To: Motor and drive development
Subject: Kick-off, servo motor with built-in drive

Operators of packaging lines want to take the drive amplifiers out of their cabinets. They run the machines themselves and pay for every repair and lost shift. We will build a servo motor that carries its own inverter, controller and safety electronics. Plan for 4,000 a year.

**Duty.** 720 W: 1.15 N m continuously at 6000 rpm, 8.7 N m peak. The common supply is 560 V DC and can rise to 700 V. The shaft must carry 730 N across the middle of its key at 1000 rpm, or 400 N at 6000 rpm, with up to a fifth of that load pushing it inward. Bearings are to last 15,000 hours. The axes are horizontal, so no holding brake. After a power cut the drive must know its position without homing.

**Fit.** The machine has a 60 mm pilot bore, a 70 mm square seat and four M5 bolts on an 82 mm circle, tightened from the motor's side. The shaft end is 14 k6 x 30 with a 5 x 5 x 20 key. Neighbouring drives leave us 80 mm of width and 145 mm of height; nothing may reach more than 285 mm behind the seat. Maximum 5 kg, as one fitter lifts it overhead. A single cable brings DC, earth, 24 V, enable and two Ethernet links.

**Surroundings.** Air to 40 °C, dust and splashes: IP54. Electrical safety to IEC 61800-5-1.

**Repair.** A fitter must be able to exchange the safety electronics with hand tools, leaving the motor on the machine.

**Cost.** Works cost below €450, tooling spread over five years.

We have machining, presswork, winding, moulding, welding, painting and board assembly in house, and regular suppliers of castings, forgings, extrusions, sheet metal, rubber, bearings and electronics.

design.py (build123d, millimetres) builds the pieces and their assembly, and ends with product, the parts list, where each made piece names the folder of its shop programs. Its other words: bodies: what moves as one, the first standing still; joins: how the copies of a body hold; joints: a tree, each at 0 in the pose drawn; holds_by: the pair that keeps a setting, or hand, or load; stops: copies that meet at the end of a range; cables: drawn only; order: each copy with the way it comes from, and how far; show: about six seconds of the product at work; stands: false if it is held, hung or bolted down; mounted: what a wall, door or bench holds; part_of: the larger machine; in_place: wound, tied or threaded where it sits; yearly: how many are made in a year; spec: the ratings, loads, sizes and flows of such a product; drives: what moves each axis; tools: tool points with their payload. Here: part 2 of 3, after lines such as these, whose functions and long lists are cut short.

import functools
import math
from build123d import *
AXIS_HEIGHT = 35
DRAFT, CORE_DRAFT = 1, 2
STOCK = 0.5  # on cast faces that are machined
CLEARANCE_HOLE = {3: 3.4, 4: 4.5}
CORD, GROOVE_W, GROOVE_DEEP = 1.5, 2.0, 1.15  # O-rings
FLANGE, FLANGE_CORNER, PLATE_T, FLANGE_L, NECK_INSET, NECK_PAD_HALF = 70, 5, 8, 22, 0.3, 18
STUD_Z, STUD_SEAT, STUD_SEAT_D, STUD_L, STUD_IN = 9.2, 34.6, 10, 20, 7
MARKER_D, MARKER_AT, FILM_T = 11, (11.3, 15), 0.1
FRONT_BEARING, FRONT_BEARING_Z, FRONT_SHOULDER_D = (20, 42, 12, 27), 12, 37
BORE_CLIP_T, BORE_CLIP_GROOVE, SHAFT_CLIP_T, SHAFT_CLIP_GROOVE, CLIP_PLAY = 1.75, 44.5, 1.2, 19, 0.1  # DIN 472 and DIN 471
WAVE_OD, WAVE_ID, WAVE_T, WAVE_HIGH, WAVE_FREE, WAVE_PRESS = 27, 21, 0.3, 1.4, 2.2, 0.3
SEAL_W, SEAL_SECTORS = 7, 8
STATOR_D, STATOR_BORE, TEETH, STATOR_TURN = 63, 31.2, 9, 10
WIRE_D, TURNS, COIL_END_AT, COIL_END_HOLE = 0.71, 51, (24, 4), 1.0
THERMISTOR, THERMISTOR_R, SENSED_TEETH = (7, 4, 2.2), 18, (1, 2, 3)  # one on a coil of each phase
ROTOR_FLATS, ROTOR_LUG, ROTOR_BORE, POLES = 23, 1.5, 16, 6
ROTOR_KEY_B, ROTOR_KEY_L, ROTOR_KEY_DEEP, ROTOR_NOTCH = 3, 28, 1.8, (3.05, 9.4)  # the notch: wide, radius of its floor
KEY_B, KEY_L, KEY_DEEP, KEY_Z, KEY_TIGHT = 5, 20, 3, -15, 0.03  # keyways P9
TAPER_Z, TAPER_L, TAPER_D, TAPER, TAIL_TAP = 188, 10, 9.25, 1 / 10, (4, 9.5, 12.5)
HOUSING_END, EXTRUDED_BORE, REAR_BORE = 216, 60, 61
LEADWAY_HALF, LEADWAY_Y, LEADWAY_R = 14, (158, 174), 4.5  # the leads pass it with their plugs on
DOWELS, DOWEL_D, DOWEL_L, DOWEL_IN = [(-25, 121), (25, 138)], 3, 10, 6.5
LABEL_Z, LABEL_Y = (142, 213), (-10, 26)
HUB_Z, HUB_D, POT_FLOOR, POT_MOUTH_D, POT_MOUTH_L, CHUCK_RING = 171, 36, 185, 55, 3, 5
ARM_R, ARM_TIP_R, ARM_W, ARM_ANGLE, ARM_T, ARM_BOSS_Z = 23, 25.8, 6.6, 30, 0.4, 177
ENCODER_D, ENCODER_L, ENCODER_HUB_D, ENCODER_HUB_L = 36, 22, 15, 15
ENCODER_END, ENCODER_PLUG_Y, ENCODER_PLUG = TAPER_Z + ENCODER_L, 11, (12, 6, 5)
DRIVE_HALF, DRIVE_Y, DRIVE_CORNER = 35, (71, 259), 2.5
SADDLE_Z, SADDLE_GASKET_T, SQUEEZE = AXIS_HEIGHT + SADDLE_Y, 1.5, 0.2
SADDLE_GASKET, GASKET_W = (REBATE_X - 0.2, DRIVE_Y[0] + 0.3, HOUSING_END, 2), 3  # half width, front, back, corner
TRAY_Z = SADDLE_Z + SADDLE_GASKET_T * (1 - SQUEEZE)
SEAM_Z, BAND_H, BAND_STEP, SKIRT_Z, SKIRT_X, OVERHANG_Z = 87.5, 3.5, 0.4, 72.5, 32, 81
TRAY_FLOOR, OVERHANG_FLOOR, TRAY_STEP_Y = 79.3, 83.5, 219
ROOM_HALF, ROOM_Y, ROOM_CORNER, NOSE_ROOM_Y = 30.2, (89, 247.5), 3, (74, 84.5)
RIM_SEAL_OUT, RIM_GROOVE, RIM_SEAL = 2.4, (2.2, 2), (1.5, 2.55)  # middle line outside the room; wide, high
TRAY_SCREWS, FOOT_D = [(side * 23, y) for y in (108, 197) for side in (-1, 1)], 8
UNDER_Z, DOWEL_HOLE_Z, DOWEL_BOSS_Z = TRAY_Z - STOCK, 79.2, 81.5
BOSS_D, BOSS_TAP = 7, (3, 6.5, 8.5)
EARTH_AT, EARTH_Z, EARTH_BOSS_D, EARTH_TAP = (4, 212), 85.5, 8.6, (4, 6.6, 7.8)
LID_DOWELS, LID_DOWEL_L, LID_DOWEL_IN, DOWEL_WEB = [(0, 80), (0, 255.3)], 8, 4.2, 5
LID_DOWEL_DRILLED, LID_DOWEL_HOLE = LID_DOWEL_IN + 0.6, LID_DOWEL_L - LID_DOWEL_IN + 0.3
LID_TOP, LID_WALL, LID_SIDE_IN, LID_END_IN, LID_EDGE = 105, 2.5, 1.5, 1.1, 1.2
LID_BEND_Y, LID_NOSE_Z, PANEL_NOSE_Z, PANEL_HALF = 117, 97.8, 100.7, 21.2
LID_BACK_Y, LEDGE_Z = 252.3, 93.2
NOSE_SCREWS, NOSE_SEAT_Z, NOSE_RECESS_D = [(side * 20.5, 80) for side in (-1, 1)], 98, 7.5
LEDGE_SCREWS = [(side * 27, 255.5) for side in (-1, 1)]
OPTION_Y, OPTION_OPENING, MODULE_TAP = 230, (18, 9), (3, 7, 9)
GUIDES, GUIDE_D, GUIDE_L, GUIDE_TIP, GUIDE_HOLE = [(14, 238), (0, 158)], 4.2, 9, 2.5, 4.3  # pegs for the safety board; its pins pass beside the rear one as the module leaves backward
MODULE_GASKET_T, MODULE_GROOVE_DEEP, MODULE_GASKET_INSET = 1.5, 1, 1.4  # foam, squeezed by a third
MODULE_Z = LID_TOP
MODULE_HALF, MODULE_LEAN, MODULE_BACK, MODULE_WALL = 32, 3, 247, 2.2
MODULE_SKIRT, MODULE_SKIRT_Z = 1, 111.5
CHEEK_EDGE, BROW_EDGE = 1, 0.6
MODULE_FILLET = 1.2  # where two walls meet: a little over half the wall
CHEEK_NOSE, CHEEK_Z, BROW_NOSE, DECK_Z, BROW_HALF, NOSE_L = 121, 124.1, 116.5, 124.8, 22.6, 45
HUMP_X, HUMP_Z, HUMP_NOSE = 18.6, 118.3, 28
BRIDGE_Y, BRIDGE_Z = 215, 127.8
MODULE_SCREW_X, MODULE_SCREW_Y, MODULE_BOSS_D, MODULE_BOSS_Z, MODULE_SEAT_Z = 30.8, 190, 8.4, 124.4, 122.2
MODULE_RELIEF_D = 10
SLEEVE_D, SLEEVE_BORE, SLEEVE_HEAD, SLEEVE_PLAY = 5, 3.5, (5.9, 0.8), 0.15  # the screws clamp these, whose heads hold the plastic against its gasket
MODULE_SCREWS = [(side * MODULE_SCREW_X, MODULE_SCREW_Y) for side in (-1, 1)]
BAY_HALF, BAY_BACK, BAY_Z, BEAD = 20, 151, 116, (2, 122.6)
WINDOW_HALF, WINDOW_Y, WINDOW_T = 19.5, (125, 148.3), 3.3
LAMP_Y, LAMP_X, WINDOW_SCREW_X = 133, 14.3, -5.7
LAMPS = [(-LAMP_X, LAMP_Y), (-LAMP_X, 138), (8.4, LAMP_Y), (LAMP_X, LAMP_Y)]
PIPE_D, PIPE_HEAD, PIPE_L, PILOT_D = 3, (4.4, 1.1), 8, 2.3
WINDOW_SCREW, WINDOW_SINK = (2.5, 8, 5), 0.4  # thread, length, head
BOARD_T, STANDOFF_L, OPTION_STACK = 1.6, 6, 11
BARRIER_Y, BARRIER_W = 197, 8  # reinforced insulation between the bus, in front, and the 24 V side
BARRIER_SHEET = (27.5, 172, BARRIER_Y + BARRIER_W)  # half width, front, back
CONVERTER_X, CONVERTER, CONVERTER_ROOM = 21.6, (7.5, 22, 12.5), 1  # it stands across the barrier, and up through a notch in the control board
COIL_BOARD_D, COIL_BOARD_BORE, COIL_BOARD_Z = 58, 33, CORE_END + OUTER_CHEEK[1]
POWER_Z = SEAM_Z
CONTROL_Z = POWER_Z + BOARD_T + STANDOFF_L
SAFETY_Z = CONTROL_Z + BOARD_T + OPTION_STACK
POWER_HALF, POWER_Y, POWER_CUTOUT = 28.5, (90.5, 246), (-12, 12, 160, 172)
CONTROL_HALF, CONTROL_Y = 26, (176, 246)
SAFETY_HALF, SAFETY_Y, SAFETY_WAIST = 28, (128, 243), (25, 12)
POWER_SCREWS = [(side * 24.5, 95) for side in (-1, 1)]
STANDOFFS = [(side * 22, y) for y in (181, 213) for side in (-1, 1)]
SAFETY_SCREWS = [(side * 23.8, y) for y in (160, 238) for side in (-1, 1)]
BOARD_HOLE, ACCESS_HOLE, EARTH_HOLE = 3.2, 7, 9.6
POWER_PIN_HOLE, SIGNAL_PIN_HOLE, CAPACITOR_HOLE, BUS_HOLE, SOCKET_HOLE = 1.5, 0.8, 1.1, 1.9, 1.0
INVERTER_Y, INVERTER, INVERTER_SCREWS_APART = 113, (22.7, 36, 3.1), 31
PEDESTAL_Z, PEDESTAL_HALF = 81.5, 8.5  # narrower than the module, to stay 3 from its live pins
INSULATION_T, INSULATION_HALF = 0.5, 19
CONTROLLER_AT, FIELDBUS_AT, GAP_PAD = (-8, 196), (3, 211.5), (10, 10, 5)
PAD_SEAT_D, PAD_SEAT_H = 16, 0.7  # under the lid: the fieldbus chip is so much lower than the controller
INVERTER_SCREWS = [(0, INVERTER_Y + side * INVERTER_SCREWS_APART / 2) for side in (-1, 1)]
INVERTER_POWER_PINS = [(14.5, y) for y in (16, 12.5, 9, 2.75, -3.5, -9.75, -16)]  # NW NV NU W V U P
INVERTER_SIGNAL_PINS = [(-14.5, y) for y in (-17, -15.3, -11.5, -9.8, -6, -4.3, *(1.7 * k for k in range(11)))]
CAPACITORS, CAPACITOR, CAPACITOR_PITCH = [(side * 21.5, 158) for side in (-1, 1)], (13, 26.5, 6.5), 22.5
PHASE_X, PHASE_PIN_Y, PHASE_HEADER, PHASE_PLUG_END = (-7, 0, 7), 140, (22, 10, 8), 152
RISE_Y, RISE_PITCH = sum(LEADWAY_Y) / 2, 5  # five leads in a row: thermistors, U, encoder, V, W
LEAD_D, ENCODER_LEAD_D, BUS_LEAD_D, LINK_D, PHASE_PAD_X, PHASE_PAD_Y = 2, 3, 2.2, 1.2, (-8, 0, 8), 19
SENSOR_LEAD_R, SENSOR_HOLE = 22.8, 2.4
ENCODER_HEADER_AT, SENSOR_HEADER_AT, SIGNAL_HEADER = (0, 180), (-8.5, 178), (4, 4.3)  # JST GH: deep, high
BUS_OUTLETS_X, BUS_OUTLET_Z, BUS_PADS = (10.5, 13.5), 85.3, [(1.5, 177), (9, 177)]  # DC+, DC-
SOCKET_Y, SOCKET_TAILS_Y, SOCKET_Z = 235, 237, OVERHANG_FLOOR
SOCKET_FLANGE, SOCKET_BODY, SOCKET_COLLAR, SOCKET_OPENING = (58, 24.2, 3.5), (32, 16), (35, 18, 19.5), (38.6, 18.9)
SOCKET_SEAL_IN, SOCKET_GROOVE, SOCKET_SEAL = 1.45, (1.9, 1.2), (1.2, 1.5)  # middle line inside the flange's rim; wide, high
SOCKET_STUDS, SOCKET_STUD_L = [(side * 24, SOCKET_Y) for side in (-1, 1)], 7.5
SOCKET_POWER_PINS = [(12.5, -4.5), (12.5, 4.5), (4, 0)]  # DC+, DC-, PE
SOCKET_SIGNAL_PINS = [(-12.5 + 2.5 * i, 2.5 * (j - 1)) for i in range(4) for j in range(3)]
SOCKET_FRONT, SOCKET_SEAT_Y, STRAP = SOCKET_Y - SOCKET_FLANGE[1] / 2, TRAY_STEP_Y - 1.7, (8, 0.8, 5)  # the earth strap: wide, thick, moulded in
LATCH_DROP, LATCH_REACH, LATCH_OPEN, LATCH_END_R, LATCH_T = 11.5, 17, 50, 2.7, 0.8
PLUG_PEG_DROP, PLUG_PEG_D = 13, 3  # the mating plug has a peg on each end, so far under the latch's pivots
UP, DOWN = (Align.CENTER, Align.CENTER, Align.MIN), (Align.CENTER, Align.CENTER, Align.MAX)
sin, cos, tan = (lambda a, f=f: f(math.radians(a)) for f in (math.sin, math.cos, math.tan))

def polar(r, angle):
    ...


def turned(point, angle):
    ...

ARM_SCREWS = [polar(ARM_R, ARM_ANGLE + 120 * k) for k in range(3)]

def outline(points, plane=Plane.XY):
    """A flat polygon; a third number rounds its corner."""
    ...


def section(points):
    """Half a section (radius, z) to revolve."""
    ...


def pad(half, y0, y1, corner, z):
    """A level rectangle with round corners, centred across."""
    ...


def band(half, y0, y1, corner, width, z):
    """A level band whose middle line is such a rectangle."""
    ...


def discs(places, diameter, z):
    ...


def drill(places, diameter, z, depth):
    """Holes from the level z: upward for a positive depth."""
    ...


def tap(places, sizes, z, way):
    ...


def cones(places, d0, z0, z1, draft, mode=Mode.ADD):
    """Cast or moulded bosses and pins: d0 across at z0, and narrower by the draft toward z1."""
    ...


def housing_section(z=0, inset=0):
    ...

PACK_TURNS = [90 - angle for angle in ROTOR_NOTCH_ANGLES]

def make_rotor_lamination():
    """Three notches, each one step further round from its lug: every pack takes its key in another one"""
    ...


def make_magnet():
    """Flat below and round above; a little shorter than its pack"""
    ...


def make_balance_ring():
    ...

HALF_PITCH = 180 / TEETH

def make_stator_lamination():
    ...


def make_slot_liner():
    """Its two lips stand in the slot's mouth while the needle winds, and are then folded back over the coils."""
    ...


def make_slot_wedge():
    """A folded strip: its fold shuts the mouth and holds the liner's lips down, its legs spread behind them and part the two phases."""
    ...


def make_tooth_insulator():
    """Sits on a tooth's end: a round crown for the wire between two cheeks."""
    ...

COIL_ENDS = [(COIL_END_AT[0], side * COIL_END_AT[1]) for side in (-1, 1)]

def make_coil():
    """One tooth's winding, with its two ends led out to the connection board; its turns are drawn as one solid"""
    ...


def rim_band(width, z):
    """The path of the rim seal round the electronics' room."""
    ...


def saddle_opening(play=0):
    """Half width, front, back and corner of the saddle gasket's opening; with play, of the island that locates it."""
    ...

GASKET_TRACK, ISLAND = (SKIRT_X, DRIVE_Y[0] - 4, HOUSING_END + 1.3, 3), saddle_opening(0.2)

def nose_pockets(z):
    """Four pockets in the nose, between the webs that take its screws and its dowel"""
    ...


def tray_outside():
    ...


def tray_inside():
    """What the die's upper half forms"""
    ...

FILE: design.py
def make_drive_tray():
    with BuildPart() as tray:
        add(tray_outside())
        add(tray_inside(), mode=Mode.SUBTRACT)
        # milled: rim and bosses, the seats of power module, socket and earth strap, the feet, the gasket's track, and the seal's groove
        extrude(pad(DRIVE_HALF + 2, DRIVE_Y[0] - 2, DRIVE_Y[1] + 2, 1, SEAM_Z), 1, dir=(0, 0, 1), mode=Mode.SUBTRACT)
        extrude(pad(PEDESTAL_HALF + 1, INVERTER_Y - INVERTER[1] / 2 - 2, INVERTER_Y + INVERTER[1] / 2 + 2, 1, PEDESTAL_Z), 1, dir=(0, 0, 1), mode=Mode.SUBTRACT)
        extrude(pad(ROOM_HALF, SOCKET_SEAT_Y, ROOM_Y[1], ROOM_CORNER, OVERHANG_FLOOR), SEAM_Z - OVERHANG_FLOOR, dir=(0, 0, 1), mode=Mode.SUBTRACT)
        drill([EARTH_AT], EARTH_BOSS_D, EARTH_Z, 1)
        tap([EARTH_AT], EARTH_TAP, EARTH_Z, -1)
        drill(LID_DOWELS, DOWEL_D, SEAM_Z, -LID_DOWEL_IN)
        drill(LID_DOWELS, DOWEL_D - 0.2, SEAM_Z, -LID_DOWEL_DRILLED)
        drill(TRAY_SCREWS, FOOT_D + 1, SADDLE_Z, -1)
        with BuildSketch(Plane.XY.offset(TRAY_Z)):
            add(pad(*GASKET_TRACK, 0))
            add(pad(*ISLAND, 0), mode=Mode.SUBTRACT)
        extrude(amount=-1, mode=Mode.SUBTRACT)
        extrude(rim_band(RIM_GROOVE[0], SEAM_Z), RIM_GROOVE[1], dir=(0, 0, -1), mode=Mode.SUBTRACT)
        drill(TRAY_SCREWS, CLEARANCE_HOLE[4], SADDLE_Z, TRAY_FLOOR - SADDLE_Z)
        drill(DOWELS, DOWEL_D + 0.1, UNDER_Z, DOWEL_HOLE_Z - UNDER_Z)
        drill(SOCKET_STUDS, CLEARANCE_HOLE[3], OVERHANG_Z, OVERHANG_FLOOR - OVERHANG_Z)
        tap(POWER_SCREWS + STANDOFFS + NOSE_SCREWS, BOSS_TAP, SEAM_Z, -1)
        drill(INVERTER_SCREWS + LEDGE_SCREWS, 3, UNDER_Z, SEAM_Z - UNDER_Z)
    return tray.part


def lid_profile(nose_z, drop=0):
    """The lid from the side: level behind, and falling in an arc to its nose."""
    front, run, fall = DRIVE_Y[0] - 2, LID_BEND_Y - DRIVE_Y[0], LID_TOP - nose_z
    radius = (run**2 + fall**2) / (2 * fall)
    with BuildSketch(Plane.YZ) as sketch:
        with BuildLine():
            nose = (front, LID_TOP - drop - radius + math.sqrt(radius**2 - (LID_BEND_Y - front) ** 2))
            TangentArc((LID_BEND_Y, LID_TOP - drop), nose, tangent=(-1, 0))
            Polyline(nose, (front, SEAM_Z - 2), (DRIVE_Y[1], SEAM_Z - 2), (DRIVE_Y[1], LID_TOP - drop), (LID_BEND_Y, LID_TOP - drop))
        make_face()
    return sketch.sketch


def lid_block(half, side_in, nose_z, corner):
    under = SEAM_Z - STOCK
    with BuildPart() as block:
        loft([pad(half, DRIVE_Y[0], LID_BACK_Y, corner, under), pad(half - side_in, DRIVE_Y[0] + LID_END_IN, LID_BACK_Y - LID_END_IN, corner, LID_TOP + STOCK)], ruled=True)
        extrude(lid_profile(nose_z), DRIVE_HALF + 1, both=True, mode=Mode.INTERSECT)
    return block.part


def mirrored(half):
    return half + [(-p[0], *p[1:]) for p in half[::-1]]


def module_gasket_corners(inset):
    """Follows the module's rim, and passes inside its two screws."""
    x, nose, ear = MODULE_HALF + MODULE_SKIRT - inset, inset - 0.7, inset + 1.1
    step = BROW_HALF + 0.3 - nose
    return mirrored([(step, BROW_NOSE + nose, 0.8), (step, CHEEK_NOSE + nose, 0.8), (x, CHEEK_NOSE + nose, 1), (x, MODULE_SCREW_Y - ear, 0.8), (MODULE_SCREW_X - ear, MODULE_SCREW_Y - ear, 1.5),
                     (MODULE_SCREW_X - ear, MODULE_SCREW_Y + ear, 1.5), (x, MODULE_SCREW_Y + ear, 0.8), (x, MODULE_BACK + 0.7 - inset, 1.5)])


def module_band(play, z):
    with BuildSketch(Plane.XY.offset(z)) as sketch:
        add(outline(module_gasket_corners(MODULE_GASKET_INSET - play)))
        add(outline(module_gasket_corners(MODULE_GASKET_INSET + GASKET_W + play)), mode=Mode.SUBTRACT)
    return sketch.sketch


@functools.cache
def lid_outside():
    under = SEAM_Z - STOCK
    with BuildPart() as body:
        add(lid_block(DRIVE_HALF, LID_SIDE_IN, LID_NOSE_Z, DRIVE_CORNER))
        fillet(body.edges().filter_by(lambda e: e.bounding_box().min.Z > LEDGE_Z), LID_EDGE)
        with BuildPart() as panel:  # the middle of the nose stands higher
            extrude(outline([(DRIVE_Y[0], under), (LID_BEND_Y, under), (LID_BEND_Y, LID_TOP + STOCK), (DRIVE_Y[0] + LID_END_IN, LID_TOP + STOCK)], Plane.YZ), PANEL_HALF, both=True)
            extrude(lid_profile(PANEL_NOSE_Z, 0.05), PANEL_HALF + 1, both=True, mode=Mode.INTERSECT)
            fillet(panel.edges().filter_by(Axis.X).filter_by(lambda e: e.center().Z > LEDGE_Z).sort_by(Axis.Y)[0], LID_EDGE)
            fillet(panel.edges().filter_by(lambda e: abs(e.center().X) > PANEL_HALF - 0.1 and e.center().Z > SEAM_Z and e.center().Y < LID_BEND_Y - 1), LID_EDGE / 2)
        with BuildPart() as ledge:
            extrude(pad(DRIVE_HALF - 0.2, LID_BACK_Y - 8, DRIVE_Y[1], DRIVE_CORNER, under), LEDGE_Z - under, dir=(0, 0, 1), taper=4)
            fillet(ledge.edges().group_by(Axis.Z)[-1], 0.6)
        cones(MODULE_SCREWS, BOSS_D, under + 6, LID_TOP, DRAFT)  # they grow out of the leaning sides
        cones(GUIDES, GUIDE_D, LID_TOP, LID_TOP + GUIDE_L, 1.5)  # they enter the safety board 8.8 before it seats, its pins only 5
        cones(GUIDES, GUIDE_D - 2 * GUIDE_L * tan(1.5), LID_TOP + GUIDE_L, LID_TOP + GUIDE_L + GUIDE_TIP, 25)
        for x, y in NOSE_SCREWS:
            cones([(x, y)], NOSE_RECESS_D + 0.6, LID_TOP, NOSE_SEAT_Z, 3, Mode.SUBTRACT)
        extrude(module_band(0.2, LID_TOP), MODULE_GROOVE_DEEP, dir=(0, 0, -1), taper=5, mode=Mode.SUBTRACT)  # groove of the module's gasket
    return body.part


@functools.cache
def lid_inside():
    """What the die's core forms"""
    under = SEAM_Z - STOCK
    with BuildPart() as room:
        extrude(pad(ROOM_HALF + 0.8, ROOM_Y[0] - 0.8, ROOM_Y[1] + 0.8, ROOM_CORNER + 0.8, under), LID_TOP - under, dir=(0, 0, 1), taper=1.5)
        extrude(nose_pockets(under), LID_TOP - under, dir=(0, 0, 1), taper=3)
        extrude(lid_profile(LID_NOSE_Z, LID_WALL), DRIVE_HALF, both=True, mode=Mode.INTERSECT)
        fillet(room.edges().filter_by(lambda e: e.bounding_box().min.Z > LEDGE_Z and e.center().Y > ROOM_Y[0] - 1), 1)
        cones(MODULE_SCREWS, BOSS_D, LID_TOP, SEAM_Z + 6, CORE_DRAFT, Mode.SUBTRACT)
        cones(NOSE_SCREWS, NOSE_RECESS_D + 2 * LID_WALL, LID_TOP, NOSE_SEAT_Z - LID_WALL, 3, Mode.SUBTRACT)  # the wall goes round the screws' recesses
        cones([FIELDBUS_AT], PAD_SEAT_D, LID_TOP - LID_WALL, LID_TOP - LID_WALL - PAD_SEAT_H, 45, Mode.SUBTRACT)
        cones(NOSE_SCREWS, CLEARANCE_HOLE[3] + 0.8, under, NOSE_SEAT_Z, CORE_DRAFT)
        cones(LEDGE_SCREWS, CLEARANCE_HOLE[3] + 0.45, under, LEDGE_Z, CORE_DRAFT)
        extrude(pad(OPTION_OPENING[0] / 2, OPTION_Y - OPTION_OPENING[1] / 2, OPTION_Y + OPTION_OPENING[1] / 2, 2, LID_TOP - LID_WALL), LID_WALL, dir=(0, 0, 1), taper=3)
    return room.part


def make_drive_lid():
    with BuildPart() as lid:
        add(lid_outside())
        add(lid_inside(), mode=Mode.SUBTRACT)
        extrude(pad(DRIVE_HALF + 2, DRIVE_Y[0] - 2, DRIVE_Y[1] + 2, 1, SEAM_Z), 1, dir=(0, 0, -1), mode=Mode.SUBTRACT)  # the rim is milled flat
        tap(MODULE_SCREWS, MODULE_TAP, LID_TOP, -1)
        drill(LID_DOWELS, DOWEL_D + 0.1, SEAM_Z, LID_DOWEL_HOLE)
    return lid.part


# ---- Safety module
WINDOW_SEAT_Z, SLEEVE_SEAT_Z = BAY_Z + WINDOW_T - WINDOW_SINK, MODULE_SEAT_Z - SLEEVE_HEAD[1]
HUMP_R = (MODULE_HALF - HUMP_X) * cos(MODULE_LEAN) - (HUMP_Z - MODULE_Z) * sin(MODULE_LEAN)  # the side wall runs into the hump


def nose_profile(tip, top, back):
    """From the side: a quarter of an ellipse whose middle lies just under the rim, so that it leans in from there."""
    middle = (tip + NOSE_L, MODULE_Z - 1)
    with BuildSketch(Plane.YZ) as sketch:
        with Locations(middle):
            Ellipse(NOSE_L, top - middle[1])
            Rectangle(MODULE_BACK, top - middle[1], align=Align.MIN)
        with Locations((0, MODULE_Z)):
            Rectangle(back, top, align=Align.MIN, mode=Mode.INTERSECT)
    return sketch.sketch


def leaning(half, top, lean):
    """From the front: two walls that lean in."""
    x = half - (top - MODULE_Z) * tan(lean)
    return outline([(-half, MODULE_Z), (half, MODULE_Z), (x, top), (-x, top)], Plane.XZ)


def module_body(wall):
    """The module's bulk, or with wall the room in it."""
    r, half = HUMP_R - wall, MODULE_HALF - wall / cos(MODULE_LEAN)
    with BuildPart() as body:
        extrude(nose_profile(CHEEK_NOSE + wall, CHEEK_Z - wall, MODULE_SCREW_Y), MODULE_HALF, both=True)
        extrude(leaning(half, DECK_Z, MODULE_LEAN), MODULE_BACK, both=True, mode=Mode.INTERSECT)
        fillet(body.edges().filter_by(lambda e: abs(e.center().X) > BROW_HALF and e.center().Z > MODULE_Z + 1 and e.center().Y < MODULE_SCREW_Y - 1), MODULE_FILLET if wall else CHEEK_EDGE)
        with BuildPart() as brow:  # the middle of the nose stands forward
            extrude(nose_profile(BROW_NOSE + wall, DECK_Z - wall, MODULE_SCREW_Y), BROW_HALF + 1, both=True)
            extrude(leaning(BROW_HALF + 0.3 - wall, DECK_Z + 1, DRAFT), MODULE_BACK, both=True, mode=Mode.INTERSECT)
            fillet(brow.edges().filter_by(lambda e: abs(e.center().X) > 1 and e.center().Z > MODULE_Z + 1 and e.center().Y < MODULE_SCREW_Y - 1), MODULE_FILLET if wall else BROW_EDGE)
        with BuildPart() as back:  # two humps, with the deck between them
            touch = (HUMP_X + r * cos(MODULE_LEAN), HUMP_Z + r * sin(MODULE_LEAN))
            foot = (HUMP_X - math.sqrt(r**2 - (DECK_Z - wall - HUMP_Z) ** 2), DECK_Z - wall)
            with BuildSketch(Plane.XZ.offset(-MODULE_SCREW_Y)):
                with BuildLine():
                    Polyline((0, MODULE_Z), (half, MODULE_Z), touch)
                    ThreePointArc(touch, (HUMP_X, HUMP_Z + r), foot)
                    Line(foot, (0, foot[1]))
                    mirror(about=Plane.YZ)
                make_face()
            extrude(amount=MODULE_BACK - MODULE_SCREW_Y, dir=(0, 1, 0))
            with BuildPart() as bridge:
                extrude(pad(HUMP_X, BRIDGE_Y + wall, MODULE_BACK + 5, 1, DECK_Z - wall - 1), BRIDGE_Z - DECK_Z + 1, dir=(0, 0, 1), taper=5)
                if wall:
                    fillet(bridge.edges().filter_by(Axis.X).group_by(Axis.Z)[-1].sort_by(Axis.Y)[0], MODULE_FILLET)
            split(bisect_by=Plane((0, MODULE_BACK - wall, MODULE_Z), z_dir=(0, -cos(1.5), -sin(1.5))))
            if wall:
                fillet(back.faces().sort_by(Axis.Y)[-1].edges().filter_by(lambda e: e.center().Z > MODULE_Z + 1), MODULE_FILLET)
        with BuildPart(mode=Mode.PRIVATE) as dome:  # each hump runs out in a dome
            with BuildSketch(Plane.YZ):
                with BuildLine():
                    arc = EllipticalCenterArc((MODULE_SCREW_Y, HUMP_Z), HUMP_NOSE - wall, r, start_angle=90, arc_size=90)
                    Polyline(arc @ 1, (MODULE_SCREW_Y, HUMP_Z), arc @ 0)
                make_face()
            revolve(axis=Axis((0, 0, HUMP_Z), (0, 1, 0)), revolution_arc=150)
        for side in (-1, 1):
            add(dome.part.rotate(Axis((0, 0, HUMP_Z), (0, 1, 0)), -75).moved(Location((side * HUMP_X, 0, 0))))
    return body.part


def hump_blend(level, inner, outer, front, back):
    """The blend at the foot of the right hump, where it rises from the flat at this level."""
    with BuildPart() as blend:
        with BuildSketch(Plane.XY.offset(HUMP_Z)):
            with BuildLine():
                arc = EllipticalCenterArc((HUMP_X, MODULE_SCREW_Y), HUMP_R, HUMP_NOSE, start_angle=270, arc_size=90)
                Polyline(arc @ 1, (HUMP_X + HUMP_R, MODULE_BACK), (HUMP_X, MODULE_BACK), arc @ 0)
            make_face()
        revolve(axis=Axis((HUMP_X, 0, HUMP_Z), (0, -1, 0)), revolution_arc=180)
        extrude(pad(2 * MODULE_HALF, BAY_BACK, MODULE_BACK, 1, level), level - MODULE_Z, dir=(0, 0, -1))
        fillet(blend.edges(Select.NEW).filter_by(lambda e: e.center().Y < MODULE_BACK - 1 and abs(e.center().Z - level) < 0.01), MODULE_FILLET)
        extrude(outline([(inner, front), (outer, front), (outer, back), (inner, back)], Plane.XY.offset(level - 1)), HUMP_R, dir=(0, 0, 1), mode=Mode.INTERSECT)
    return blend.part


@functools.cache
def module_outside():
    with BuildPart() as body:
        add(module_body(0))
        deck_half, cheek_half = BROW_HALF - BROW_EDGE - 0.1, MODULE_HALF - 2 * CHEEK_EDGE  # so far they are flat
        for blend in (hump_blend(DECK_Z, 0, deck_half, BROW_NOSE + NOSE_L + 1, BRIDGE_Y + 1), hump_blend(CHEEK_Z, deck_half, cheek_half, CHEEK_NOSE + NOSE_L, MODULE_SCREW_Y - 1)):
            add([blend, blend.mirror(Plane.YZ)])
        with BuildPart() as skirt:
            extrude(pad(MODULE_HALF + MODULE_SKIRT, CHEEK_NOSE - 10, MODULE_BACK + 0.7, 2, MODULE_Z), MODULE_SKIRT_Z - MODULE_Z, dir=(0, 0, 1), taper=DRAFT)
            chamfer(skirt.edges().group_by(Axis.Z)[-1], 1.4)
            extrude(nose_profile(CHEEK_NOSE + 0.1, CHEEK_Z - 0.1, MODULE_BACK + 1), MODULE_HALF + 2, both=True, mode=Mode.INTERSECT)
        cones(MODULE_SCREWS, MODULE_BOSS_D, MODULE_Z, MODULE_BOSS_Z, 0.5)
        cones(MODULE_SCREWS, MODULE_RELIEF_D, HUMP_Z + HUMP_R + 1, MODULE_BOSS_Z, DRAFT, Mode.SUBTRACT)  # the humps give way to the key
        cones(MODULE_SCREWS, MODULE_BOSS_D - 2.2, MODULE_BOSS_Z, SLEEVE_SEAT_Z, DRAFT, Mode.SUBTRACT)
        with BuildPart(mode=Mode.SUBTRACT):  # the window's bay, with a bead along its back
            extrude(outline([(BROW_NOSE, BAY_Z), (BAY_BACK - BEAD[0], BAY_Z), (BAY_BACK - BEAD[0] + 0.2, BEAD[1], 1.5), (BAY_BACK - 0.1, BEAD[1]), (BAY_BACK, DECK_Z + 1), (BROW_NOSE, DECK_Z + 1)], Plane.YZ), BAY_HALF + 1, both=True)
            extrude(leaning(BAY_HALF - 0.4, DECK_Z + 2, -1.5), MODULE_BACK, both=True, mode=Mode.INTERSECT)
        cones([(WINDOW_SCREW_X, LAMP_Y)], 0.88 * WINDOW_SCREW[0], BAY_Z, WINDOW_SEAT_Z - WINDOW_SCREW[1] - 0.5, 0.5, Mode.SUBTRACT)  # blind, so that it lets no water in
    return body.part


@functools.cache
def module_inside():
    """What the mould's core forms"""
    floor, board_top = BAY_Z - MODULE_WALL, SAFETY_Z + BOARD_T
    screw = [(WINDOW_SCREW_X, LAMP_Y)]
    with BuildPart() as room:
        add(module_body(MODULE_WALL))
        extrude(pad(BAY_HALF + MODULE_WALL - 0.3, BROW_NOSE - 5, BAY_BACK + 0.5, 1, floor), 12, dir=(0, 0, 1), taper=-1.5, mode=Mode.SUBTRACT)
        fillet(room.edges(Select.NEW).filter_by(lambda e: e.bounding_box().max.Z > BAY_Z), MODULE_FILLET)  # where the bay's walls meet the roof
        cones(MODULE_SCREWS, MODULE_BOSS_D, MODULE_BOSS_Z, MODULE_Z, 0.5, Mode.SUBTRACT)
        cones(MODULE_SCREWS, MODULE_RELIEF_D + 2 * MODULE_WALL, HUMP_Z + HUMP_R, MODULE_BOSS_Z - MODULE_WALL, DRAFT, Mode.SUBTRACT)
        cones(MODULE_SCREWS, SLEEVE_D + SLEEVE_PLAY + 2 * (SLEEVE_SEAT_Z - MODULE_Z) * tan(0.5), MODULE_Z, SLEEVE_SEAT_Z, 0.5)
        cones(SAFETY_SCREWS, 6.2, HUMP_Z + HUMP_R, board_top, 0.6, Mode.SUBTRACT)
        cones(SAFETY_SCREWS[:2], PILOT_D + 0.1, board_top, CHEEK_Z - 3, 0.5)
        cones(SAFETY_SCREWS[2:], PILOT_D + 0.1, board_top, BRIDGE_Z - 2, 0.5)
        cones(screw, 5.6, floor, board_top + 0.3, DRAFT, Mode.SUBTRACT)
        extrude(discs(LAMPS, PIPE_D + 0.5, floor), MODULE_WALL)
    return room.part


def make_module_shell():
    with BuildPart() as shell:
        add(module_outside())
        add(module_inside(), mode=Mode.SUBTRACT)
    return shell.part


def make_window():
    with BuildPart() as window:
        extrude(pad(WINDOW_HALF, *WINDOW_Y, 2, 0), WINDOW_T, dir=(0, 0, 1), taper=CORE_DRAFT)
        fillet(window.edges().group_by(Axis.Z)[-1], 0.6)
        drill(LAMPS, PIPE_D + 0.15, 0, WINDOW_T)
        drill([(WINDOW_SCREW_X, LAMP_Y)], WINDOW_SCREW[0] + 0.3, 0, WINDOW_T)
        drill([(WINDOW_SCREW_X, LAMP_Y)], WINDOW_SCREW[2] + 0.4, WINDOW_T, -WINDOW_SINK)
    return window.part


def make_light_pipe():
    with BuildPart() as pipe:
        revolve(section([(0, -PIPE_L), (PIPE_D / 2 - 0.3, -PIPE_L), (PIPE_D / 2 - 0.08, 0.5 - PIPE_L), (PIPE_D / 2, 0), (PIPE_HEAD[0] / 2, 0), (PIPE_HEAD[0] / 2 - 0.1, PIPE_HEAD[1], 0.8), (0, PIPE_HEAD[1])]), Axis.Z)
    return pipe.part


# ---- Gaskets and sheets, drawn at their free thickness


def make_saddle_gasket():
    """A frame round the tray's feet and the leads' way."""
    with BuildPart() as gasket:
        extrude(pad(*SADDLE_GASKET, 0), SADDLE_GASKET_T)
        extrude(pad(*saddle_opening(), 0), SADDLE_GASKET_T, mode=Mode.SUBTRACT)
    return gasket.part


def make_module_gasket():
    with BuildPart() as gasket:
        extrude(module_band(0, 0), MODULE_GASKET_T, dir=(0, 0, 1))
    return gasket.part


def insulating_sheet_corners():
    front, back, notch_x, notch_y = POWER_Y[0] + 2, LEADWAY_Y[0] - 2.5, PEDESTAL_HALF + 0.5, INVERTER_Y + INVERTER[1] / 2 + 2
    return mirrored([(notch_x, notch_y, 2), (notch_x, front, 1), (INSULATION_HALF, front, 2), (INSULATION_HALF, back, 2)])


def make_insulating_sheet():
    """Lies round the power module's seat, under its live pins"""
    with BuildPart() as sheet:
        extrude(outline(insulating_sheet_corners()), INSULATION_T, dir=(0, 0, 1))
    return sheet.part


def converter_notch(room):
    """Its inner side, its front and its back."""
    return CONVERTER_X - CONVERTER[0] / 2 - room, BARRIER_Y - CONVERTER[1] / 2 - room, BARRIER_Y + CONVERTER[1] / 2 + room


def barrier_sheet_corners():
    (half, front, back), (x, y, _) = BARRIER_SHEET, converter_notch(CONVERTER_ROOM / 2)
    return [(half, front, 2), (half, y, 1), (x, y, 1), (x, back, 2), (-half, back, 2), (-half, front, 2)]


def make_barrier_sheet():
    """Stuck under the control board, where that overhangs the bus"""
    with BuildPart() as sheet:
        extrude(outline(barrier_sheet_corners()), INSULATION_T, dir=(0, 0, 1))
        drill(STANDOFFS[:2], ACCESS_HOLE, 0, INSULATION_T)
    return sheet.part


def make_rim_seal():
    with BuildPart() as seal:
        extrude(rim_band(RIM_SEAL[0], 0), RIM_SEAL[1], dir=(0, 0, 1))
        fillet(seal.edges().group_by(Axis.Z)[0] + seal.edges().group_by(Axis.Z)[-1], 0.5)
    return seal.part


GROMMET_H, GROMMET_LIP, GROMMET_TIGHT, GROMMET_BEAD = TRAY_FLOOR - UNDER_Z, 1.5, 0.2, 0.6


def leadway(out, z):
    return pad(LEADWAY_HALF + out, LEADWAY_Y[0] - RISE_Y - out, LEADWAY_Y[1] - RISE_Y + out, LEADWAY_R + out, z)


def make_lead_grommet():
    """One of two halves that close round the row of leads: a lip above the tray's floor and a bead under it"""
    with BuildPart() as grommet:
        extrude(leadway(GROMMET_TIGHT, 0), GROMMET_H, dir=(0, 0, -1), taper=3)
        extrude(leadway(GROMMET_LIP, 0), GROMMET_LIP, dir=(0, 0, 1), taper=5)
        extrude(leadway(GROMMET_BEAD, -GROMMET_H), GROMMET_BEAD, dir=(0, 0, -1), taper=30)
        for k in range(-2, 3):
            drill([(k * RISE_PITCH, 0)], (LEAD_D if k else ENCODER_LEAD_D) - GROMMET_TIGHT, GROMMET_LIP, -GROMMET_LIP - GROMMET_H - GROMMET_BEAD)
        split(bisect_by=Plane.XZ)
    return grommet.part


# ---- Bare boards


def shifted(places, by):
    return [(x + by[0], y + by[1]) for x, y in places]


TOOTH_ANGLES = [STATOR_TURN + 2 * HALF_PITCH * k for k in range(TEETH)]
CAPACITOR_PINS = [(0, side * CAPACITOR_PITCH / 2) for side in (-1, 1)]


def make_coil_board():
    with BuildPart() as board:
        Cylinder(COIL_BOARD_D / 2, BOARD_T, align=UP)
        drill([(0, 0)], COIL_BOARD_BORE, 0, BOARD_T)
        drill([turned(p, a) for a in TOOTH_ANGLES for p in COIL_ENDS], COIL_END_HOLE, 0, BOARD_T)
        drill([(x, PHASE_PAD_Y) for x in PHASE_PAD_X], POWER_PIN_HOLE, 0, BOARD_T)
        drill([polar(SENSOR_LEAD_R, TOOTH_ANGLES[SENSED_TEETH[0]])], SENSOR_HOLE, 0, BOARD_T)
    return board.part

def make_power_board():
    x0, x1, y0, y1 = POWER_CUTOUT
    with BuildPart() as board:
        extrude(pad(POWER_HALF, *POWER_Y, 2, 0), BOARD_T, dir=(0, 0, 1))
        extrude(outline([(x0, y0, 2), (x1, y0, 2), (x1, y1, 2), (x0, y1, 2)]), BOARD_T, dir=(0, 0, 1), mode=Mode.SUBTRACT)
        drill(POWER_SCREWS + STANDOFFS, BOARD_HOLE, 0, BOARD_T)
        drill(INVERTER_SCREWS, ACCESS_HOLE, 0, BOARD_T)
        drill(shifted(INVERTER_POWER_PINS, (0, INVERTER_Y)) + [(x, PHASE_PIN_Y) for x in PHASE_X], POWER_PIN_HOLE, 0, BOARD_T)
        drill(shifted(INVERTER_SIGNAL_PINS, (0, INVERTER_Y)), SIGNAL_PIN_HOLE, 0, BOARD_T)
        drill([p for c in CAPACITORS for p in shifted(CAPACITOR_PINS, c)], CAPACITOR_HOLE, 0, BOARD_T)
        drill(shifted(SOCKET_SIGNAL_PINS, (0, SOCKET_TAILS_Y)), SOCKET_HOLE, 0, BOARD_T)
        drill(BUS_PADS, BUS_HOLE, 0, BOARD_T)
        drill([EARTH_AT], EARTH_HOLE, 0, BOARD_T)
    return board.part


def make_control_board():
    half, (front, back), (x, y0, y1) = CONTROL_HALF, CONTROL_Y, converter_notch(CONVERTER_ROOM)
    with BuildPart() as board:
        extrude(outline([(half, front, 2), (half, y0, 1), (x, y0, 1), (x, y1, 1), (half, y1, 1), (half, back, 2), (-half, back, 2), (-half, front, 2)]), BOARD_T, dir=(0, 0, 1))
        drill(STANDOFFS, BOARD_HOLE, 0, BOARD_T)
    return board.part


def safety_board_corners():
    """With a waist between the module's screw bosses."""
    x, half = SAFETY_WAIST[0], SAFETY_WAIST[1] / 2
    return mirrored([(SAFETY_HALF, SAFETY_Y[0], 2), (SAFETY_HALF, MODULE_SCREW_Y - half, 1), (x, MODULE_SCREW_Y - half, 1), (x, MODULE_SCREW_Y + half, 1), (SAFETY_HALF, MODULE_SCREW_Y + half, 1), (SAFETY_HALF, SAFETY_Y[1], 2)])


def make_safety_board():
    with BuildPart() as board:
        extrude(outline(safety_board_corners()), BOARD_T, dir=(0, 0, 1))
        drill(SAFETY_SCREWS, BOARD_HOLE, 0, BOARD_T)
        with BuildSketch():  # a hole and a slot for the lid's pegs
            with Locations(GUIDES[0]):
                Circle(GUIDE_HOLE / 2)
            with Locations(GUIDES[1]):
                SlotCenterToCenter(1, GUIDE_HOLE, rotation=90)
        extrude(amount=BOARD_T, mode=Mode.SUBTRACT)
    return board.part


# ---- Bought units


def make_shaft_seal():
    """20 x 42 x 7 with a dust lip; its face has a raised rim and eight ribbed sectors."""
    r, rim = FRONT_BEARING[0] / 2, FRONT_BEARING[1] / 2
    with BuildPart() as seal:
        revolve(section([(rim - 0.4, 0), (rim, 0.5), (rim, SEAL_W - 0.7), (rim - 0.7, SEAL_W), (rim - 2, SEAL_W), (rim - 2.2, 2.4), (r + 2.2, 2.4), (r + 2, 4), (r + 2.6, 5.6), (r + 1.8, 6.6), (r, 5), (r + 1.2, 2),
                         (r, 0.7), (r, 0.3), (r + 2.2, 0.3), (r + 2.6, 0.7), (rim - 2.2, 0.7), (rim - 1.8, 0)]), Axis.Z)
        with BuildSketch(Plane.XY.offset(0.7)):
            for k in range(6):
                Circle(rim - 2.7 - k)
                Circle(rim - 3.2 - k, mode=Mode.SUBTRACT)
            with PolarLocations(0, SEAL_SECTORS, start_angle=180 / SEAL_SECTORS - 4):
                add(outline([(1, 0), polar(rim, -10.5), polar(rim, 10.5)]), mode=Mode.SUBTRACT)
        extrude(amount=0.4, mode=Mode.SUBTRACT)
    return seal.part


def make_bearing_ring(sizes, inner):
    bore, outside, width, middle = sizes
    with BuildPart() as ring:
        Cylinder((middle if inner else outside) / 2, width, align=UP)
        drill([(0, 0)], bore if inner else middle + 0.6, 0, width)
        chamfer(ring.edges().filter_by(GeomType.CIRCLE).group_by(SortBy.RADIUS)[0 if inner else -1], 0.3)
        with Locations((0, 0, width / 2)):  # the row of balls, drawn on the outer ring, runs in the inner ring's raceway
            Torus(middle / 2 + 0.6, 1.22 if inner else 1.2, mode=Mode.SUBTRACT if inner else Mode.ADD)
    return ring.part


def make_bore_circlip():
    outer, lug, wide, hole, gap = BORE_CLIP_GROOVE / 2, 5.9, 4.1, 2.5, 7.1
    reach, across = outer - lug + hole, gap / 2 + hole
    turn = math.degrees(math.asin(across / reach))
    with BuildPart() as ring:
        with BuildSketch():
            Circle(outer + wide)
            with Locations((0, -0.2 * wide)):
                Circle(outer - 0.8 * wide, mode=Mode.SUBTRACT)
            with Locations(Rot(0, 0, turn) * Pos(-gap / 4, -outer), Rot(0, 0, -turn) * Pos(gap / 4, -outer)):
                Rectangle(2 * hole + gap / 2, 2 * lug)
            Circle(outer, mode=Mode.INTERSECT)
            Rectangle(gap, 2 * outer, align=(Align.CENTER, Align.MAX), mode=Mode.SUBTRACT)
        extrude(amount=BORE_CLIP_T)
        drill([(side * across, -reach * cos(turn)) for side in (-1, 1)], hole, 0, BORE_CLIP_T)
    return ring.part


def make_shaft_circlip():
    inner, lug, wide, hole, gap = SHAFT_CLIP_GROOVE / 2, 4, 2.6, 2, 3.6
    across = (gap + lug) / 2
    with BuildPart() as ring:
        with BuildSketch():
            with Locations((0, 0.2 * wide)):
                Circle(inner + 0.8 * wide)
            with Locations((-across, -0.6 * inner), (across, -0.6 * inner)):
                Rectangle(lug, inner + lug, align=(Align.CENTER, Align.MAX))
            Circle(inner + lug, mode=Mode.INTERSECT)
            Circle(inner, mode=Mode.SUBTRACT)
            Rectangle(gap, inner + 2 * lug, align=(Align.CENTER, Align.MAX), mode=Mode.SUBTRACT)
        extrude(amount=SHAFT_CLIP_T)
        drill([(side * across, -math.sqrt((inner + lug - hole) ** 2 - across**2)) for side in (-1, 1)], hole, 0, SHAFT_CLIP_T)
    return ring.part


def make_wave_spring():
    """Three waves; it is pressed from its free height to the room behind the bearing, and is drawn into the shoulder there."""
    wave = (WAVE_HIGH + WAVE_PRESS - WAVE_T) / 2
    rims = [Edge.make_spline([(*polar(d / 2, a), wave + wave * cos(3 * a)) for a in range(0, 360, 10)], periodic=True) for d in (WAVE_ID, WAVE_OD)]
    with BuildPart() as spring:
        extrude(Face.make_surface_from_curves(*rims), amount=WAVE_T, dir=(0, 0, 1))
    return spring.part


def make_o_ring(outside):
    with BuildPart() as ring:
        Torus((outside - CORD) / 2, CORD / 2)
    return ring.part


def make_key(wide=KEY_B, long=KEY_L):
    with BuildPart() as key:
        with BuildSketch():
            SlotOverall(long, wide)
        extrude(amount=wide)
        chamfer(key.edges().group_by(Axis.Z)[0] + key.edges().group_by(Axis.Z)[-1], 0.3)
    return key.part


def encoder_plug_nose(play):
    """Two bevels key it."""
    w, h = ENCODER_PLUG[0] / 2 - 1 + play, 1.5 + play
    return outline(mirrored([(w, ENCODER_PLUG_Y - h), (w, ENCODER_PLUG_Y + h - 1), (w - 1, ENCODER_PLUG_Y + h)]), Plane.XY.offset(ENCODER_END))


def make_encoder_end_plug():
    with BuildPart() as plug:
        with Locations((0, ENCODER_PLUG_Y, ENCODER_END)):
            Box(*ENCODER_PLUG, align=UP)
        extrude(encoder_plug_nose(0), 3, dir=(0, 0, -1))
    return plug.part


def make_encoder_body():
    """With its spring torque arm, and the socket for its lead in its back."""
    with BuildPart() as body:
        with Locations((0, 0, TAPER_Z)):
            Cylinder(ENCODER_D / 2, ENCODER_L, align=UP)
        chamfer(body.edges().group_by(Axis.Z)[-1], 1)
        with PolarLocations(0, 3, start_angle=ARM_ANGLE):
            with Locations((ENCODER_D / 2 - 2, 0, POT_FLOOR)):
                Box(ARM_TIP_R - (ENCODER_D / 2 - 2), ARM_W, ARM_T, align=(Align.MIN, Align.CENTER, Align.MIN))
                Box(ARM_T, ARM_W, TAPER_Z - POT_FLOOR, align=(Align.MIN, Align.CENTER, Align.MIN))
        extrude(discs([(0, 0)], 2 * ARM_TIP_R, POT_FLOOR), ENCODER_END - POT_FLOOR, mode=Mode.INTERSECT)  # the tabs' ends are round, and clear the pot
        extrude(encoder_plug_nose(0.04), 3, dir=(0, 0, -1), mode=Mode.SUBTRACT)
        drill(ARM_SCREWS, BOARD_HOLE, POT_FLOOR, ARM_T)
        drill([(0, 0)], ENCODER_HUB_D + 0.1, TAPER_Z, ENCODER_HUB_L + 0.05)
        drill([(0, 0)], 9, TAPER_Z, ENCODER_L)
    return body.part


def make_encoder_hub():
    end = TAPER_Z + TAPER_L + 0.5
    with BuildPart() as hub:
        revolve(section([(TAPER_D / 2, TAPER_Z), (ENCODER_HUB_D / 2, TAPER_Z), (ENCODER_HUB_D / 2, TAPER_Z + ENCODER_HUB_L), (2.15, TAPER_Z + ENCODER_HUB_L), (2.15, end), ((TAPER_D - TAPER * (end - TAPER_Z)) / 2, end)]), Axis.Z)
    return hub.part


def make_thermistor():
    """One bead of the triple sensor, in its flattened sleeve."""
    with BuildPart() as sensor:
        Box(*THERMISTOR, align=(Align.MIN, Align.CENTER, Align.MIN))
        fillet(sensor.edges().group_by(Axis.Z)[-1], 0.6)
    return sensor.part


def make_power_module():
    tips = POWER_Z + BOARD_T + 1 - PEDESTAL_Z
    with BuildPart() as module:
        Box(*INVERTER, align=UP)
        drill(shifted(INVERTER_SCREWS, (0, -INVERTER_Y)), BOARD_HOLE, 0, INVERTER[2])
        for pins, wide in ((INVERTER_POWER_PINS, 1.2), (INVERTER_SIGNAL_PINS, 0.5)):
            with Locations(*[(x, y, 1.8) for x, y in pins]):
                Box(0.4, wide, tips - 1.8, align=UP)
            with Locations(*[(x - math.copysign(2, x), y, 1.8) for x, y in pins]):
                Box(4, wide, 0.4, align=UP)
    return module.part


def make_gap_pad():
    """Hangs in the lid, and takes the heat of the controller or of the fieldbus chip to it."""
    with BuildPart() as block:
        Box(*GAP_PAD, align=DOWN)
    return block.part


def make_link_capacitor():
    """Hangs under the power board."""
    with BuildPart() as capacitor:
        Box(*CAPACITOR, align=DOWN)
        fillet(capacitor.edges().filter_by(Axis.Z), 1)
        extrude(discs(CAPACITOR_PINS, 0.8, 0), BOARD_T + 0.8)
    return capacitor.part


def keyed(wide, high, z, y, play):
    """A plug's section, with the two bevels that let it in one way only."""
    w, h = wide / 2 + play, high / 2 + play
    return outline(mirrored([(w, z - h), (w, z + h - high / 4), (w - high / 4, z + h)]), Plane.XZ.offset(-y))


def make_phase_header():
    wide, deep, high = PHASE_HEADER
    with BuildPart() as header:
        with Locations((0, deep / 2 - 2)):
            Box(wide, deep, high, align=UP)
        extrude(keyed(wide - 2.4, high - 2.4, high / 2, deep - 2, 0.05), 7, dir=(0, -1, 0), mode=Mode.SUBTRACT)
        extrude(discs([(x, 0) for x in PHASE_X], 1.2, 0), -BOARD_T - 1)
    return header.part


def make_phase_plug():
    wide, deep, high = PHASE_HEADER
    with BuildPart() as plug:
        extrude(keyed(wide - 2.4, high - 2.4, high / 2, deep - 2, 0), 7, dir=(0, -1, 0))
        with Locations((0, deep - 2, high / 2)):
            Box(wide - 1, PHASE_PLUG_END - PHASE_PIN_Y - deep + 2, high - 1, align=(Align.CENTER, Align.MIN, Align.CENTER))
        with Locations((0, deep - 6, high)):  # the latch
            Box(5, 8, 1, align=(Align.CENTER, Align.MIN, Align.MIN))
        with Locations((0, deep + 1, high - 0.5)):
            Box(5, 2, 0.5, align=UP)
    return plug.part


def signal_width(ways):
    return 1.25 * (ways - 1) + 4.5


def make_signal_header(ways):
    deep, high = SIGNAL_HEADER
    with BuildPart() as header:
        Box(signal_width(ways), deep, high, align=UP)
        extrude(keyed(signal_width(ways) - 2, high - 1.2, high / 2, -deep / 2, 0.04), deep - 1, dir=(0, 1, 0), mode=Mode.SUBTRACT)
    return header.part


def make_signal_plug(ways):
    deep, high = SIGNAL_HEADER
    with BuildPart() as plug:
        extrude(keyed(signal_width(ways) - 2, high - 1.2, high / 2, -deep / 2, 0), deep - 1, dir=(0, 1, 0))
        with Locations((0, -deep / 2 - 1, high / 2)):
            Box(signal_width(ways) - 1.4, 2, high - 0.4)
    return plug.part


def make_pin_strip(ways, pitch, bar, pins):
    with BuildPart() as strip:
        Box(ways * pitch, 2 * pitch, bar, align=UP)
        with Locations((0, 0, bar)), GridLocations(pitch, pitch, ways, 2):
            Box(pitch / 4, pitch / 4, pins, align=UP)
    return strip.part


def make_socket_strip(ways, pitch, high):
    with BuildPart() as strip:
        Box(ways * pitch, 2 * pitch, high, align=UP)
        with Locations((0, 0, high)), GridLocations(pitch, pitch, ways, 2):
            Box(pitch / 4 - 0.02, pitch / 4 - 0.02, 0.85 * high, align=DOWN, mode=Mode.SUBTRACT)
    return strip.part


def socket_band(width, z):
    """The path of the socket's seal, round its collar and both its studs."""
    half, deep = (size / 2 - SOCKET_SEAL_IN for size in SOCKET_FLANGE[:2])
    return band(half, -deep, deep, 3 - SOCKET_SEAL_IN, width, z)


def make_hybrid_socket():
    """Its flange lies on the tray's floor, z = 0, and lifts out with the power board; the collar and two studs look down.
    Only the signals have tails; the bus leaves its front by two potted leads, the earth by a strap."""
    wide, deep, long = SOCKET_COLLAR
    top, tails = POWER_Z - SOCKET_Z, (0, SOCKET_TAILS_Y - SOCKET_Y)
    with BuildPart() as socket:
        with BuildSketch():
            RectangleRounded(*SOCKET_FLANGE[:2], 3)
        extrude(amount=SOCKET_FLANGE[2])
        extrude(socket_band(SOCKET_GROOVE[0], 0), SOCKET_GROOVE[1], dir=(0, 0, 1), mode=Mode.SUBTRACT)
        with BuildSketch(Plane.XY.offset(SOCKET_FLANGE[2])):
            with Locations(tails):
                RectangleRounded(*SOCKET_BODY, 2)
        extrude(amount=top - SOCKET_FLANGE[2])
        with BuildSketch():
            RectangleRounded(wide, deep, 3)
        extrude(amount=-long)
        w, d, floor = wide / 2 - 1.5, deep / 2 - 1.5, 14 - long
        extrude(outline([(w, -d, 1.5), (w, d, 1.5), (3 - w, d), (-w, d - 3), (-w, -d, 1.5)], Plane.XY.offset(-long)), floor + long, dir=(0, 0, 1), mode=Mode.SUBTRACT)  # one bevelled corner keys it
        extrude(discs(SOCKET_POWER_PINS, 6.4, floor), -12)  # shrouds of the live contacts
        drill(SOCKET_POWER_PINS, 4.4, floor, -12)
        for pins, d in ((SOCKET_POWER_PINS, 1.6), (SOCKET_SIGNAL_PINS, 0.7)):
            extrude(discs(pins, d, floor), -9)
        extrude(discs(shifted(SOCKET_SIGNAL_PINS, tails), 0.7, top), BOARD_T + 1)
        with Locations((EARTH_AT[0], SOCKET_FRONT - SOCKET_Y, EARTH_Z - SOCKET_Z)):
            Box(STRAP[0], STRAP[2], STRAP[1], align=(Align.CENTER, Align.MIN, Align.MIN), mode=Mode.SUBTRACT)
        with Locations(*[Location((side * wide / 2, 0, -LATCH_DROP), (0, side * 90, 0)) for side in (-1, 1)]):  # pivots of the latch
            Cylinder(1.5, 1.3, align=UP)
        extrude(discs(shifted(SOCKET_STUDS, (0, -SOCKET_Y)), 3, 0), -SOCKET_STUD_L)
    return socket.part


def make_earth_strap():
    """One piece with the socket's earth contact; its eye is the origin."""
    wide, thick, moulded_in = STRAP
    with BuildPart() as strap:
        with BuildSketch():
            Circle(wide / 2)
            Rectangle(wide, SOCKET_FRONT + moulded_in - EARTH_AT[1], align=(Align.CENTER, Align.MIN))
            Circle(CLEARANCE_HOLE[4] / 2, mode=Mode.SUBTRACT)
        extrude(amount=thick)
    return strap.part


def make_socket_seal():
    with BuildPart() as seal:
        extrude(socket_band(SOCKET_SEAL[0], SOCKET_GROOVE[1]), SOCKET_SEAL[1], dir=(0, 0, -1))
    return seal.part


def make_socket_latch():
    """A bail about the origin, shut: two hooks draw the plug's pegs in, and the handle lies behind the collar, clear of plug and cable.
    Opened, its ends meet the tray."""
    x, inner, outer = SOCKET_COLLAR[0] / 2, PLUG_PEG_DROP - PLUG_PEG_D / 2 - 0.3, PLUG_PEG_DROP + PLUG_PEG_D / 2
    handle = polar(LATCH_REACH, math.degrees(math.asin((OVERHANG_Z - SOCKET_Z + LATCH_DROP - LATCH_END_R) / LATCH_REACH)) - LATCH_OPEN)
    hook = [(outer + 3, 25), (outer + 3, 0), (outer + 3, -20, 0.6), (outer + 0.9, -20, 0.6), (outer - 0.1, -6), (outer, 7, 1), (inner, 9, 1), (inner, -17, 1)]  # radius, angle from below
    with BuildPart() as latch:
        for side in (-1, 1):
            with BuildSketch(Plane.YZ.offset(side * x)):
                add(outline([(-3.2, 0), (1.5, 2.8), *shifted([(1.2, 2.3), (1.7, -2)], handle), *[(*polar(r, a - 90), *more) for r, a, *more in hook]]))
                Circle(3.2)
                with Locations(handle):
                    Circle(LATCH_END_R)
                Circle(1.5, mode=Mode.SUBTRACT)
            extrude(amount=side * LATCH_T)
        with Locations(Location((0, *handle), (0, 90, 0))):  # the handle is curled from the same strip
            Cylinder(LATCH_END_R - 0.3, 2 * x)
            Cylinder(LATCH_END_R - 0.3 - LATCH_T, 2 * (x + LATCH_T), mode=Mode.SUBTRACT)
    return latch.part


def make_rating_label():
    """Left blank."""
    with BuildPart() as label:
        extrude(housing_section(LABEL_Z[0], -FILM_T), LABEL_Z[1] - LABEL_Z[0], dir=(0, 0, 1))
        extrude(housing_section(LABEL_Z[0]), LABEL_Z[1] - LABEL_Z[0], dir=(0, 0, 1), mode=Mode.SUBTRACT)
        extrude(outline([(y, z, 1.5) for y, z in zip((*LABEL_Y, *LABEL_Y[::-1]), (LABEL_Z[0], LABEL_Z[0], LABEL_Z[1], LABEL_Z[1]))], Plane.YZ), FLANGE, dir=(1, 0, 0), mode=Mode.INTERSECT)
    return label.part


def make_earth_marker():
    with BuildPart() as marker:
        Cylinder(MARKER_D / 2, FILM_T, align=UP)
    return marker.part


# ---- Fasteners


def shank(d, length, top=0):
    tip = 0.12 * d
    revolve(section([(0, top), (d / 2, top), (d / 2, tip - length), (d / 2 - tip, -length), (0, -length)]), Axis.Z)


def hexagon(flats, z):
    with BuildSketch(Plane.XY.offset(z)) as sketch:
        RegularPolygon(flats / 2, 6, major_radius=False)
    return sketch.sketch


def make_cap_screw(length, d=4):
    """ISO 4762 M4, or with d = 3 M3"""
    head, flats, deep = {3: (5.5, 2.5, 1.5), 4: (7, 3, 2.2)}[d]
    with BuildPart() as screw:
        Cylinder(head / 2, d, align=UP)
        chamfer(screw.edges().group_by(Axis.Z)[-1], 0.35)
        shank(d, length)
        extrude(hexagon(flats, d), -deep, mode=Mode.SUBTRACT)
    return screw.part


def make_countersunk_screw(length):
    """ISO 10642 M3"""
    with BuildPart() as screw:
        Cone(1.5, 3.36, 1.86, align=DOWN)
        shank(3, length, -1.86)
        extrude(hexagon(2, 0), -1.3, mode=Mode.SUBTRACT)
    return screw.part


def make_pan_screw(length, d=3):
    """ISO 7045 M3, or with d = 2.9 a tapping screw"""
    with BuildPart() as screw:
        revolve(section([(0, 0), (2.8, 0), (2.8, 2.4, 1.5), (0, 2.4)]), Axis.Z)
        if d == 3:
            shank(d, length)
        else:
            revolve(section([(0, 0), (d / 2, 0), (d / 2, 2.3 - length), (0.3, -length), (0, -length)]), Axis.Z)
        with Locations((0, 0, 2.4), Location((0, 0, 2.4), (0, 0, 90))):
            Box(2.8, 0.7, 1.5, align=DOWN, mode=Mode.SUBTRACT)
    return screw.part


def make_window_screw():
    """Thread-forming, with a blunt end."""
    d, length, head = WINDOW_SCREW
    with BuildPart() as screw:
        revolve(section([(0, 0), (head / 2, 0), (head / 2, 2, 1.4), (0, 2)]), Axis.Z)
        shank(d, length)
        with Locations((0, 0, 2), Location((0, 0, 2), (0, 0, 90))):
            Box(2.4, 0.6, 1.2, align=DOWN, mode=Mode.SUBTRACT)
    return screw.part


def make_lock_nut():
    """ISO 10511 M3"""
    with BuildPart() as nut:
        revolve(section([(1.5, 0), (2.7, 0), (3.2, 0.34), (3.2, 2.06), (2.6, 2.4), (2.6, 4, 0.4), (1.5, 4)]), Axis.Z)
        extrude(hexagon(5.5, 0), 4, mode=Mode.INTERSECT)
    return nut.part


def make_stud():
    with BuildPart() as stud:
        shank(4, STUD_L)
        chamfer(stud.edges().group_by(Axis.Z)[-1], 0.4)
    return stud.part


NUT_H, WASHER_T, SPRING_WASHER_T, TOOTHED_T = 3.2, 0.8, 0.9, 0.8


def make_nut():
    """ISO 4032 M4"""
    with BuildPart() as nut:
        revolve(section([(2, 0), (3.4, 0), (4.1, 0.45), (4.1, NUT_H - 0.45), (3.4, NUT_H), (2, NUT_H)]), Axis.Z)
        extrude(hexagon(7, 0), NUT_H, mode=Mode.INTERSECT)
    return nut.part


def make_washer(outside=9, bore=4.3, thick=WASHER_T):
    with BuildPart() as washer:
        Cylinder(outside / 2, thick, align=UP)
        drill([(0, 0)], bore, 0, thick)
    return washer.part


def make_spring_washer():
    with BuildPart() as washer:
        add(make_washer(7.6, 4.1, SPRING_WASHER_T))
        with Locations(Location((0, -3.8, SPRING_WASHER_T / 2), (0, 30, 0))):
            Box(0.3, 3.8, 4, mode=Mode.SUBTRACT)
    return washer.part


def make_toothed_washer():
    with BuildPart() as washer:
        add(make_washer(8, 4.3, TOOTHED_T))
        with PolarLocations(4, 10):
            Box(1.8, 0.9, 2, mode=Mode.SUBTRACT)
    return washer.part


def make_standoff():
    with BuildPart() as standoff:
        Cylinder(0.59 * 5.5, STANDOFF_L, align=UP)
        chamfer(standoff.edges().filter_by(GeomType.CIRCLE), 0.44)
        with BuildSketch():
            RegularPolygon(5.5 / 2, 6, major_radius=False, rotation=30)
        extrude(amount=STANDOFF_L, mode=Mode.INTERSECT)
        revolve(section([(0, 0), (1.175, 0), (1.175, -0.75), (1.5, -0.75), (1.5, -5.7), (1.2, -6), (0, -6)]), Axis.Z)
        drill([(0, 0)], 3, STANDOFF_L, -4.5)
    return standoff.part


def make_sleeve():
    with BuildPart() as sleeve:
        Cylinder(SLEEVE_D / 2, SLEEVE_SEAT_Z - MODULE_Z, align=DOWN)
        chamfer(sleeve.edges().group_by(Axis.Z)[0], 0.15)
        Cylinder(SLEEVE_HEAD[0] / 2, SLEEVE_HEAD[1], align=UP)
        drill([(0, 0)], SLEEVE_BORE, SLEEVE_HEAD[1], MODULE_Z - MODULE_SEAT_Z)
    return sleeve.part


def make_dowel(length=DOWEL_L):
    with BuildPart() as dowel:
        Cylinder(DOWEL_D / 2, length, align=UP)
        chamfer(dowel.edges().filter_by(GeomType.CIRCLE), 0.3)
    return dowel.part


MOTOR = Location(Plane((0, 0, AXIS_HEIGHT), x_dir=(-1, 0, 0), z_dir=(0, 1, 0)))
FLIP = Rot(180, 0, 0)
STUD_FOOT = AXIS_HEIGHT + STUD_SEAT
POWER_TOP, CONTROL_TOP = POWER_Z + BOARD_T, CONTROL_Z + BOARD_T
MAGNET_PLACES = [(row, turn + 360 / POLES * k) for row, turn in enumerate(PACK_TURNS) for k in range(POLES)]


def on_axis(z, turn=0):
    return MOTOR * Location((0, 0, z), (0, 0, turn))


if __name__ == "__main__":
    stator_sheet, rotor_sheet, insulator, coil, liner, magnet = make_stator_lamination(), make_rotor_lamination(), make_tooth_insulator(), make_coil(), make_slot_liner(), make_magnet()
    ring, nut, dowel, standoff, pipe, capacitor, rear_o_ring = make_balance_ring(), make_nut(), make_dowel(), make_standoff(), make_light_pipe(), make_link_capacitor(), make_o_ring(REAR_BORE)
    pan = {length: make_pan_screw(length) for length in (5, 6, 8, 12, 16)}
    lock_nut, wedge, thermistor, grommet, sleeve, rotor_key = make_lock_nut(), make_slot_wedge(), make_thermistor(), make_lead_grommet(), make_sleeve(), make_key(ROTOR_KEY_B, ROTOR_KEY_L)
    lid_dowel, washer, spring_washer, gap_pad = make_dowel(LID_DOWEL_L), make_washer(), make_spring_washer(), make_gap_pad()
